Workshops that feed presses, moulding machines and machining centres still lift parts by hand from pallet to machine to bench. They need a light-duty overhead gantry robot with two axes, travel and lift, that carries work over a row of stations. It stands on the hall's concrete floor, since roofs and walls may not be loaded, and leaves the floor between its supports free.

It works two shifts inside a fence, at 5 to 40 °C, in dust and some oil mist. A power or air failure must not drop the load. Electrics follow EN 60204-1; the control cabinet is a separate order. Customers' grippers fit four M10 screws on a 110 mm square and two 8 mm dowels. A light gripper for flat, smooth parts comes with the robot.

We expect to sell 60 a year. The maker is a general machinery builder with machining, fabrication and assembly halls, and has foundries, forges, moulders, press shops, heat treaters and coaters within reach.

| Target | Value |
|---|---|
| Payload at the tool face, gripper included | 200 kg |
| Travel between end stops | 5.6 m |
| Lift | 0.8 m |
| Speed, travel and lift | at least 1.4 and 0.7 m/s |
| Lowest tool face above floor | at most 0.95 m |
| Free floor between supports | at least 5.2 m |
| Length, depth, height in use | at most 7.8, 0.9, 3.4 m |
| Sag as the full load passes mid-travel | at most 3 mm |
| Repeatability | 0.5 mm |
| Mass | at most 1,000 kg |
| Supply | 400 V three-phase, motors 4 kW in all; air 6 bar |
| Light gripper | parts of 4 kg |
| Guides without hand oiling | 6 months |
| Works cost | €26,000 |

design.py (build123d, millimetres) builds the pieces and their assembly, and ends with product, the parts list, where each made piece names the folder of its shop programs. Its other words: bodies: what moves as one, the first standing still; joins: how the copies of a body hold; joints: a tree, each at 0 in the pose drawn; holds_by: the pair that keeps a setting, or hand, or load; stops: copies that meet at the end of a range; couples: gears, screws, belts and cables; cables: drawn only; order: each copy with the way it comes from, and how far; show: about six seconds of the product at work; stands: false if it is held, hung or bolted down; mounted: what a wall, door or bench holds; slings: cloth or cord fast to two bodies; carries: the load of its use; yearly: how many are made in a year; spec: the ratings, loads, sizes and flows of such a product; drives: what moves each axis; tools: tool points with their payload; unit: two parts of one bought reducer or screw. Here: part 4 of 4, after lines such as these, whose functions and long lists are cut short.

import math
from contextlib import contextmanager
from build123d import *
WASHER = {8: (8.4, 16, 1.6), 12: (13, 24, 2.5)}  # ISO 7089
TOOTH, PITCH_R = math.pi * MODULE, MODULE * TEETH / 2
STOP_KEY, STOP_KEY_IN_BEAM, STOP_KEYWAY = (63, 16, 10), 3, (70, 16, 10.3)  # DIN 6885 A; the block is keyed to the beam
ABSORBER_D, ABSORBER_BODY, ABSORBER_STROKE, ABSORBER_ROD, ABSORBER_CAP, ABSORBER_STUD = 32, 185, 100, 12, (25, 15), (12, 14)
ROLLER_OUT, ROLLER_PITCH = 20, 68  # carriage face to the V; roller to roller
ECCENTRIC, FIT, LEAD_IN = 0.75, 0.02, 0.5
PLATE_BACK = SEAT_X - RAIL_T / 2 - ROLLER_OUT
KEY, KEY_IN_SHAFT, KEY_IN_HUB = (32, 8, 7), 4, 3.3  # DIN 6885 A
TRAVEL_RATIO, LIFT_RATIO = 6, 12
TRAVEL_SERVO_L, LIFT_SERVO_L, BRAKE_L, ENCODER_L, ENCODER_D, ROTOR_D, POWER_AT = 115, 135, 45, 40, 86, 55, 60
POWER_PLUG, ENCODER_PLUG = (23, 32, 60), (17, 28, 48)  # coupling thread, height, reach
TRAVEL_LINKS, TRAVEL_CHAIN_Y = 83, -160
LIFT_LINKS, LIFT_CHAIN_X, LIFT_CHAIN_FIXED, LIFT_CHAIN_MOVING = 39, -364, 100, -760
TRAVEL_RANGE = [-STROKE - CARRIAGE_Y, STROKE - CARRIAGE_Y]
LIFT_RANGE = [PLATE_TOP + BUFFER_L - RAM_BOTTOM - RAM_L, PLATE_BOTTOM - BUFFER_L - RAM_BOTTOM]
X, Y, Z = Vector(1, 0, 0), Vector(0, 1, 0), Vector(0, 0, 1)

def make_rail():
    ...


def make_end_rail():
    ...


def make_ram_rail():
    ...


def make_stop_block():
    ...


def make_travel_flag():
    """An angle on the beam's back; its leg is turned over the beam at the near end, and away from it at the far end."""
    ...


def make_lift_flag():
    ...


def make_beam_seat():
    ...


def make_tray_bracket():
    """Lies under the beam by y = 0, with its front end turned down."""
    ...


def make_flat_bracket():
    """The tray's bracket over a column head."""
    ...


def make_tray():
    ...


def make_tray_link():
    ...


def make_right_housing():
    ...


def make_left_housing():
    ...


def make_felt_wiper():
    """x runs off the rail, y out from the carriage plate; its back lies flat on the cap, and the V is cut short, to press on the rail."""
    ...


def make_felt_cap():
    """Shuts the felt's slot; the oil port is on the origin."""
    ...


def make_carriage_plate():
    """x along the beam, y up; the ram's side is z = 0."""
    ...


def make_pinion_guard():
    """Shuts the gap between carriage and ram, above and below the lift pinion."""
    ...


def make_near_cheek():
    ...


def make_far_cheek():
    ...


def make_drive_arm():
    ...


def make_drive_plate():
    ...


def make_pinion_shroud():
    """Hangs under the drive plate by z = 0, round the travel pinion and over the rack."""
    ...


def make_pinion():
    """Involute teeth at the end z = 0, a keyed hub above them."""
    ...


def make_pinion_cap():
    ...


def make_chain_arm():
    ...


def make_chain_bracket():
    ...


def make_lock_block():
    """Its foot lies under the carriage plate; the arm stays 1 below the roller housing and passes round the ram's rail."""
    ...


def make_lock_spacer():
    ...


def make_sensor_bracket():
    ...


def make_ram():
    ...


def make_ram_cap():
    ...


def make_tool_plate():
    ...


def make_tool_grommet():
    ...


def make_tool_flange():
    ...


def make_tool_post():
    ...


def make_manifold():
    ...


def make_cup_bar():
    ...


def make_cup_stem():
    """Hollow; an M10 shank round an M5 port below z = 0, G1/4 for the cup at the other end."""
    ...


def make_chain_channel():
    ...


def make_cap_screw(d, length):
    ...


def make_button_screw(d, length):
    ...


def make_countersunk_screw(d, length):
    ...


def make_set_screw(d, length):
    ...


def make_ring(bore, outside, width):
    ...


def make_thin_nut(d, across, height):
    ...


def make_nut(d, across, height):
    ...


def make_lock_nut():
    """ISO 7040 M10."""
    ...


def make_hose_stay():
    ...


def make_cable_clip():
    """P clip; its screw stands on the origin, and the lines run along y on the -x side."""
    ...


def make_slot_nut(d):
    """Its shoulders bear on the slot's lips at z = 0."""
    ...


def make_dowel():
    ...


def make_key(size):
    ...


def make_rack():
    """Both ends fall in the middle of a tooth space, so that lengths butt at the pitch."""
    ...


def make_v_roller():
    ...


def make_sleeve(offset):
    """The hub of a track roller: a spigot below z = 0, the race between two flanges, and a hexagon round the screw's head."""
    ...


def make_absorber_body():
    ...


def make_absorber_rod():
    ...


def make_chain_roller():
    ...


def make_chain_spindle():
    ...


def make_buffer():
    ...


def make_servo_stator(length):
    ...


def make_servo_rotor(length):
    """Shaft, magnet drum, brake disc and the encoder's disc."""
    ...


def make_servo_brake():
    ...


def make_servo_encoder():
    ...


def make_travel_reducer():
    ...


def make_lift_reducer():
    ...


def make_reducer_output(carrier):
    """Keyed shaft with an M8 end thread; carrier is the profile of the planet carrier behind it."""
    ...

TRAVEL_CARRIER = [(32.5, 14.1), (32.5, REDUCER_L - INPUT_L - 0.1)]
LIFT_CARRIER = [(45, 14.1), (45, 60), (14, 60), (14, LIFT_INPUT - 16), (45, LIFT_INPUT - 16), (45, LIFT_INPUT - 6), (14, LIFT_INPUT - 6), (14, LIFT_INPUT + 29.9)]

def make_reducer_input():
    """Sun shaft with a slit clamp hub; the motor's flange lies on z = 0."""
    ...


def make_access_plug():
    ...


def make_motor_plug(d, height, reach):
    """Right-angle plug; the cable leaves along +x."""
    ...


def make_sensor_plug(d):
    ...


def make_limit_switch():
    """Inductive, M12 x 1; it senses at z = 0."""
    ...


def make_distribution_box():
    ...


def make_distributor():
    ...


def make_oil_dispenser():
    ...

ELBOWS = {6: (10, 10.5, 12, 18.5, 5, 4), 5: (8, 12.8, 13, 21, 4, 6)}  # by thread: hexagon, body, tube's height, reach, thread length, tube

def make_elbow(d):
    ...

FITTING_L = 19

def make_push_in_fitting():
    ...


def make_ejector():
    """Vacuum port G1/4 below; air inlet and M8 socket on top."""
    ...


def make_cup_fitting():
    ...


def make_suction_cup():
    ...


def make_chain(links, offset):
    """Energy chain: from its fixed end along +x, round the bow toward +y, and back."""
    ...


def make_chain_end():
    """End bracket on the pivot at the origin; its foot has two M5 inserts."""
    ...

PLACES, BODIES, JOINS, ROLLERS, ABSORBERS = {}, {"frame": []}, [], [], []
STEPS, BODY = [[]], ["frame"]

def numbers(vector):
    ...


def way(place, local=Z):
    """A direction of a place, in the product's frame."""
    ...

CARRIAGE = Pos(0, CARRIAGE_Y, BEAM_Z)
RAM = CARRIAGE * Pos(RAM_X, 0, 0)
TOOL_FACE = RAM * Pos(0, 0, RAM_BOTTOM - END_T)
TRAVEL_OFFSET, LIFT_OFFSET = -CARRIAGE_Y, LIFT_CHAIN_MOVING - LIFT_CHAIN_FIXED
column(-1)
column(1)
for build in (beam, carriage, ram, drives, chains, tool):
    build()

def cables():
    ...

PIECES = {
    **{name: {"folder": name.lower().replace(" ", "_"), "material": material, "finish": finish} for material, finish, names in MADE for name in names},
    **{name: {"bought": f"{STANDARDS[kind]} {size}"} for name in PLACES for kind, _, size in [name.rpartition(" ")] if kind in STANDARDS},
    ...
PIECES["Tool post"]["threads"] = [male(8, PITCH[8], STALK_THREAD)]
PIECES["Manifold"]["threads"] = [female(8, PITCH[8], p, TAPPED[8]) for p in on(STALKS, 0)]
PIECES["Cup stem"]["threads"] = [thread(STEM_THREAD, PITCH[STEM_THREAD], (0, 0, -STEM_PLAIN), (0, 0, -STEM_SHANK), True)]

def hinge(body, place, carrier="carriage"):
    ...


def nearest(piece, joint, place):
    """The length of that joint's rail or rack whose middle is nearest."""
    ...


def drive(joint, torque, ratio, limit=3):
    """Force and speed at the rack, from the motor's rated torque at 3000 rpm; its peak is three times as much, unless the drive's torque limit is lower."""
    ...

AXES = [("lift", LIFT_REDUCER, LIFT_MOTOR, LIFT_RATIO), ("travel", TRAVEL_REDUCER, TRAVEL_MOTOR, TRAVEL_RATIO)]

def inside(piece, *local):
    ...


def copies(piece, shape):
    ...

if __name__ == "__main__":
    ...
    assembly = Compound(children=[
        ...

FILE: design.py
        *copies("Slot nut M8", make_slot_nut(8)),  # Slot nut M8
        *copies("Rail", make_rail()),  # Rail
        *copies("End rail", make_end_rail()),  # End rail
        *copies("Rack", make_rack()),  # Rack
        *copies("Slot nut M6", make_slot_nut(6)),  # Slot nut M6
        *copies("Travel flag", make_travel_flag()),  # Travel flag
        *copies("Lift flag", make_lift_flag()),  # Lift flag
        *copies("Beam seat", make_beam_seat()),  # Beam seat
        *copies("Tray bracket", make_tray_bracket()),  # Tray bracket
        *copies("Flat bracket", make_flat_bracket()),  # Flat bracket
        *copies("Tray", make_tray()),  # Tray
        *copies("Tray link", make_tray_link()),  # Tray link
        *copies("Chain spindle", make_chain_spindle()),  # Chain spindle
        *copies("Chain roller", make_chain_roller()),  # Chain roller
        *copies("Carriage plate", make_carriage_plate()),  # Carriage plate
        *copies("Datum sleeve", make_sleeve(0)),  # Datum sleeve
        *copies("V roller", make_v_roller()),  # V roller
        *copies("Eccentric sleeve", make_sleeve(ECCENTRIC)),  # Eccentric sleeve
        *copies("Eccentric V roller", make_v_roller()),  # Eccentric V roller
        *copies("Drive arm", make_drive_arm()),  # Drive arm
        *copies("Pinion guard", make_pinion_guard()),  # Pinion guard
        *copies("Oil elbow", make_elbow(6)),  # Oil elbow
        *copies("Felt wiper", make_felt_wiper()),  # Felt wiper
        *copies("Felt cap", make_felt_cap()),  # Felt cap
        *copies("Left housing", make_left_housing()),  # Left housing
        *copies("Right housing", make_right_housing()),  # Right housing
        *copies("Near cheek", make_near_cheek()),  # Near cheek
        *copies("Far cheek", make_far_cheek()),  # Far cheek
        *copies("Absorber body", make_absorber_body()),  # Absorber body
        *copies("Absorber rod", make_absorber_rod()),  # Absorber rod
        *copies("Oil distributor", make_distributor()),  # Oil distributor
        *copies("Oil dispenser", make_oil_dispenser()),  # Oil dispenser
        *copies("Lock block", make_lock_block()),  # Lock block
        *copies("Lock spacer", make_lock_spacer()),  # Lock spacer
        *copies("Sensor bracket", make_sensor_bracket()),  # Sensor bracket
        *copies("Stop key", make_key(STOP_KEY)),  # Stop key
        *copies("Stop block", make_stop_block()),  # Stop block
        *copies("Buffer", make_buffer()),  # Buffer
        *copies("Ram", make_ram()),  # Ram
        *copies("Ram rail", make_ram_rail()),  # Ram rail
        *copies("Chain channel", make_chain_channel()),  # Chain channel
        *copies("Ram cap", make_ram_cap()),  # Ram cap
        *copies("Tool plate", make_tool_plate()),  # Tool plate
        *copies("Dowel", make_dowel()),  # Dowel
        *copies("Tool grommet", make_tool_grommet()),  # Tool grommet
        *copies("Lift reducer input", make_reducer_input()),  # Lift reducer input
        *copies("Lift reducer", make_lift_reducer()),  # Lift reducer
        *copies("Lift reducer output", make_reducer_output(LIFT_CARRIER)),  # Lift reducer output
        *copies("Key", make_key(KEY)),  # Key
        *copies("Pinion", make_pinion()),  # Pinion
        *copies("Pinion cap", make_pinion_cap()),  # Pinion cap
        *copies("Lift stator", make_servo_stator(LIFT_SERVO_L)),  # Lift stator
        *copies("Lift rotor", make_servo_rotor(LIFT_SERVO_L)),  # Lift rotor
        *copies("Lift encoder", make_servo_encoder()),  # Lift encoder
        *copies("Lift brake", make_servo_brake()),  # Lift brake
        *copies("Access plug", make_access_plug()),  # Access plug
        *copies("Motor plug", make_motor_plug(*POWER_PLUG)),  # Motor plug
        *copies("Encoder plug", make_motor_plug(*ENCODER_PLUG)),  # Encoder plug
        *copies("Travel reducer input", make_reducer_input()),  # Travel reducer input
        *copies("Travel reducer", make_travel_reducer()),  # Travel reducer
        *copies("Travel reducer output", make_reducer_output(TRAVEL_CARRIER)),  # Travel reducer output
        *copies("Travel stator", make_servo_stator(TRAVEL_SERVO_L)),  # Travel stator
        *copies("Travel rotor", make_servo_rotor(TRAVEL_SERVO_L)),  # Travel rotor
        *copies("Travel brake", make_servo_brake()),  # Travel brake
        *copies("Travel encoder", make_servo_encoder()),  # Travel encoder
        *copies("Drive plate", make_drive_plate()),  # Drive plate
        *copies("Pinion shroud", make_pinion_shroud()),  # Pinion shroud
        *copies("Limit switch", make_limit_switch()),  # Limit switch
        *copies("Switch nut", make_thin_nut(12, 17, 4)),  # Switch nut
        *copies("Washer M8", make_ring(*WASHER[8])),  # Washer M8
        *copies("Washer M12", make_ring(*WASHER[12])),  # Washer M12
        *copies("Nut M6", make_nut(6, 10, 5.2)),  # Nut M6
        *copies("Hose stay", make_hose_stay()),  # Hose stay
        *copies("Cable clip", make_cable_clip()),  # Cable clip
        *copies("Distribution box", make_distribution_box()),  # Distribution box
        *copies("Sensor plug M8", make_sensor_plug(8)),  # Sensor plug M8
        *copies("Sensor plug M12", make_sensor_plug(12)),  # Sensor plug M12
        *copies("Travel chain", make_chain(TRAVEL_LINKS, TRAVEL_OFFSET)),  # Travel chain
        *copies("Travel chain end", make_chain_end()),  # Travel chain end
        *copies("Chain arm", make_chain_arm()),  # Chain arm
        *copies("Lift chain", make_chain(LIFT_LINKS, LIFT_OFFSET)),  # Lift chain
        *copies("Lift chain end", make_chain_end()),  # Lift chain end
        *copies("Chain bracket", make_chain_bracket()),  # Chain bracket
        *copies("Manifold", make_manifold()),  # Manifold
        *copies("Ejector", make_ejector()),  # Ejector
        *copies("Push-in fitting", make_push_in_fitting()),  # Push-in fitting
        *copies("Tool post", make_tool_post()),  # Tool post
        *copies("Tool flange", make_tool_flange()),  # Tool flange
        *copies("Cup bar", make_cup_bar()),  # Cup bar
        *copies("Cup stem", make_cup_stem()),  # Cup stem
        *copies("Lock nut M10", make_lock_nut()),  # Lock nut M10
        *copies("Vacuum elbow", make_elbow(5)),  # Vacuum elbow
        *copies("Cup fitting", make_cup_fitting()),  # Cup fitting
        *copies("Suction cup", make_suction_cup()),  # Suction cup
        *copies("Button screw M5x8", make_button_screw(5, 8)),  # Button screw M5x8
        *copies("Button screw M5x10", make_button_screw(5, 10)),  # Button screw M5x10
        *copies("Button screw M6x6", make_button_screw(6, 6)),  # Button screw M6x6
        *copies("Button screw M6x10", make_button_screw(6, 10)),  # Button screw M6x10
        *copies("Button screw M6x12", make_button_screw(6, 12)),  # Button screw M6x12
        *copies("Cap screw M5x12", make_cap_screw(5, 12)),  # Cap screw M5x12
        *copies("Cap screw M5x16", make_cap_screw(5, 16)),  # Cap screw M5x16
        *copies("Cap screw M5x20", make_cap_screw(5, 20)),  # Cap screw M5x20
        *copies("Cap screw M5x35", make_cap_screw(5, 35)),  # Cap screw M5x35
        *copies("Cap screw M6x16", make_cap_screw(6, 16)),  # Cap screw M6x16
        *copies("Cap screw M6x20", make_cap_screw(6, 20)),  # Cap screw M6x20
        *copies("Cap screw M6x25", make_cap_screw(6, 25)),  # Cap screw M6x25
        *copies("Cap screw M6x30", make_cap_screw(6, 30)),  # Cap screw M6x30
        *copies("Cap screw M6x40", make_cap_screw(6, 40)),  # Cap screw M6x40
        *copies("Cap screw M8x16", make_cap_screw(8, 16)),  # Cap screw M8x16
        *copies("Cap screw M8x20", make_cap_screw(8, 20)),  # Cap screw M8x20
        *copies("Cap screw M8x25", make_cap_screw(8, 25)),  # Cap screw M8x25
        *copies("Cap screw M8x30", make_cap_screw(8, 30)),  # Cap screw M8x30
        *copies("Cap screw M8x35", make_cap_screw(8, 35)),  # Cap screw M8x35
        *copies("Cap screw M8x45", make_cap_screw(8, 45)),  # Cap screw M8x45
        *copies("Cap screw M8x70", make_cap_screw(8, 70)),  # Cap screw M8x70
        *copies("Cap screw M10x25", make_cap_screw(10, 25)),  # Cap screw M10x25
        *copies("Cap screw M10x30", make_cap_screw(10, 30)),  # Cap screw M10x30
        *copies("Cap screw M10x55", make_cap_screw(10, 55)),  # Cap screw M10x55
        *copies("Cap screw M12x30", make_cap_screw(12, 30)),  # Cap screw M12x30
        *copies("Cap screw M16x40", make_cap_screw(16, 40)),  # Cap screw M16x40
        *copies("Cap screw M16x70", make_cap_screw(16, 70)),  # Cap screw M16x70
        *copies("Countersunk screw M8x20", make_countersunk_screw(8, 20)),  # Countersunk screw M8x20
        *copies("Set screw M10x10", make_set_screw(10, 10)),  # Set screw M10x10
        *copies("Set screw M16x20", make_set_screw(16, 20)),  # Set screw M16x20
    ])

product = {
    "name": "Light-duty overhead gantry robot",
    "yearly": 60,
    "pieces": PIECES,
    "bodies": BODIES,
    "joins": JOINS,
    "joints": [
        {"name": "travel", "type": "slide", "on": "frame", "moves": "carriage", "at": numbers(CARRIAGE.position + X * PLATE_BACK), "axis": [0, 1, 0], "range": TRAVEL_RANGE},
        {"name": "lift", "type": "slide", "on": "carriage", "moves": "ram", "at": numbers(RAM.position), "axis": [0, 0, 1], "range": LIFT_RANGE},
        *[hinge(axis + " pinion", reducer) for axis, reducer, _, _ in AXES],
        *[hinge(axis + " rotor", reducer * motor) for axis, reducer, motor, _ in AXES],
        *[hinge(body, place * Pos(0, 0, ROLLER_OUT)) for _, body, _, place in ROLLERS],
        *[hinge(f"chain roller {k}", place, "frame") for k, place in enumerate(PLACES["Chain roller"], 1)],
        *[{"name": body, "type": "slide", "on": "carriage", "moves": body, "at": numbers(place.position), "axis": numbers(-way(place)), "range": [0, ABSORBER_STROKE],
           "holds_by": "load"} for body, place in ABSORBERS],
    ],

    "stops": [
        {"joint": "travel", "at": TRAVEL_RANGE[0], "between": ["Absorber rod-1", "Buffer-2"]},
        {"joint": "travel", "at": TRAVEL_RANGE[1], "between": ["Absorber rod-3", "Buffer-3"]},
        {"joint": "lift", "at": LIFT_RANGE[0], "between": ["Buffer-5", "Carriage plate-1"]},
        {"joint": "lift", "at": LIFT_RANGE[1], "between": ["Buffer-7", "Carriage plate-1"]},
        *[{"joint": body, "at": end, "between": [f"Absorber rod-{k}", f"Absorber body-{k}"]} for k, (body, _) in enumerate(ABSORBERS, 1) for end in (0, ABSORBER_STROKE)],
    ],
    "couples": [
        *[{"follows": axis + " pinion", "drive": axis, "ratio": round(-math.degrees(1 / PITCH_R), 5), "between": [f"Pinion-{k}", nearest("Rack", axis, reducer)]}
          for k, (axis, reducer, _, _) in enumerate(AXES, 1)],
        *[{"follows": axis + " rotor", "drive": axis + " pinion", "ratio": ratio, "unit": True,
           "between": [f"{axis.capitalize()} reducer {part}-1" for part in ("input", "output")]} for axis, _, _, ratio in AXES],
        *[{"follows": body, "drive": joint, "between": [wheel, nearest("Ram rail" if joint == "lift" else "Rail", joint, place)], "friction": True} for joint, body, wheel, place in ROLLERS],
    ],
    "drives": [drive("travel", 4.9, TRAVEL_RATIO), drive("lift", 7.96, LIFT_RATIO, 2.2)],
    "tools": [{"on": "Tool plate-1", "at": numbers(TOOL_FACE.position), "payload_kg": 200}],
    "slings": [["Travel chain-1", "frame", "carriage"], ["Lift chain-1", "carriage", "ram"]],
    # The controller stands in a cabinet of its own; its lines end at the connector plate on the far column.
    # There are its isolator, a 16 A breaker and a braking resistor for each drive, a 2 A fuse for each brake and a 1 A fuse for the signal line.
    # 400 V three-phase, from the lift drive (25 A peak): Lift power receptacle, orange 4 x 1.5 + 2 x 0.75 mm2, to the lift motor (8 A, 18 A at its torque limit).
    # 400 V three-phase, from the travel drive (15 A peak): Travel power receptacle, a like cable, to the travel motor (4.7 A, 14 A peak).
    # 24 V 1 A, from each drive's brake output: the second pair of its cable, to the motor's spring brake, which holds without power.
    # 5 V 0.2 A, from each drive's feedback port: the two encoder receptacles, green shielded pairs, to the lift and the travel encoder.
    # 24 V 1 A, from the cabinet's supply: Signal receptacle, grey 12 cores, to the distribution box; from there black leads to the four limit switches and
    #   the slow-down switch (PLC inputs), and through the lift chain to the ejector, whose two valves and vacuum switch share one IO-Link line to the PLC.
    #   Each M8 port has 24 V on pin 1, 0 V on pin 3 and its signal on pin 4; the trunk carries the supply and these six signals.
    # Air, 6 bar: Air inlet-1, blue 8 mm tube through both chains to the ejector, whose check valve keeps the grip if air or power fails.
    # Earth: the cabinet's lead to the M8 screw on each base plate; the bare flange faces to the head; a green-yellow 6 mm2 lead from each head to
    #   the beam, and one from the far head to the trays, which steel links join. The motor cables' earth cores
    #   reach the receptacles' shells with their plate, and the motors with the carriage. The ram has 24 V only.
    # Oil: the dispenser's pump pulses the far distributor, through a tube behind the plate the near one, and each meters four felts. The racks take adhesive grease.
    # The robot works inside a fence. Its door switches, the stop buttons and the limit switches latch the stop circuit in the cabinet, which brakes both axes
    #   at 7.6 m/s2 at most, drops both brakes and cuts both drives' torque. So does a ram that nears its buffers at over 50 mm/s with the slow-down switch covered.
    "cables": cables(),
    "order": STEPS[0],
    "show": [
        {"move": {"travel": -1300, "lift": 520}, "seconds": 1.3},
        {"move": {"lift": 100}, "seconds": 0.9},
        {"move": {"lift": 520}, "seconds": 0.9},
        {"move": {"travel": 1550}, "seconds": 2.9},
        {"move": {"lift": 100}, "seconds": 0.9},
    ],
    "carries": [{"on": ["Tool plate-1"], "newtons": 1960}],
    "stands": False,
    "mounted": ["Base plate-1", "Base plate-2"],  # each on four M20 floor anchors, which are the installer's and are left out
    "spec": {
        "grams": 790000,
        "volts": 400,
        "watts": 4000,
        "flows": [  # suction: from a cup through its stem, and from a hose through the manifold to the ejector
            {"of": "air", "bar": 0.8, "bore": 2.5, "in": inside("Cup fitting", 0, 0, 10), "out": inside("Vacuum elbow", ELBOWS[5][3] - 2, 0, ELBOWS[5][2])},
            {"of": "air", "bar": 0.8, "bore": 4, "in": inside("Push-in fitting", 0, 0, FITTING_L - 2), "out": inside("Ejector", 0, 0, 0)},
        ],
    },
}
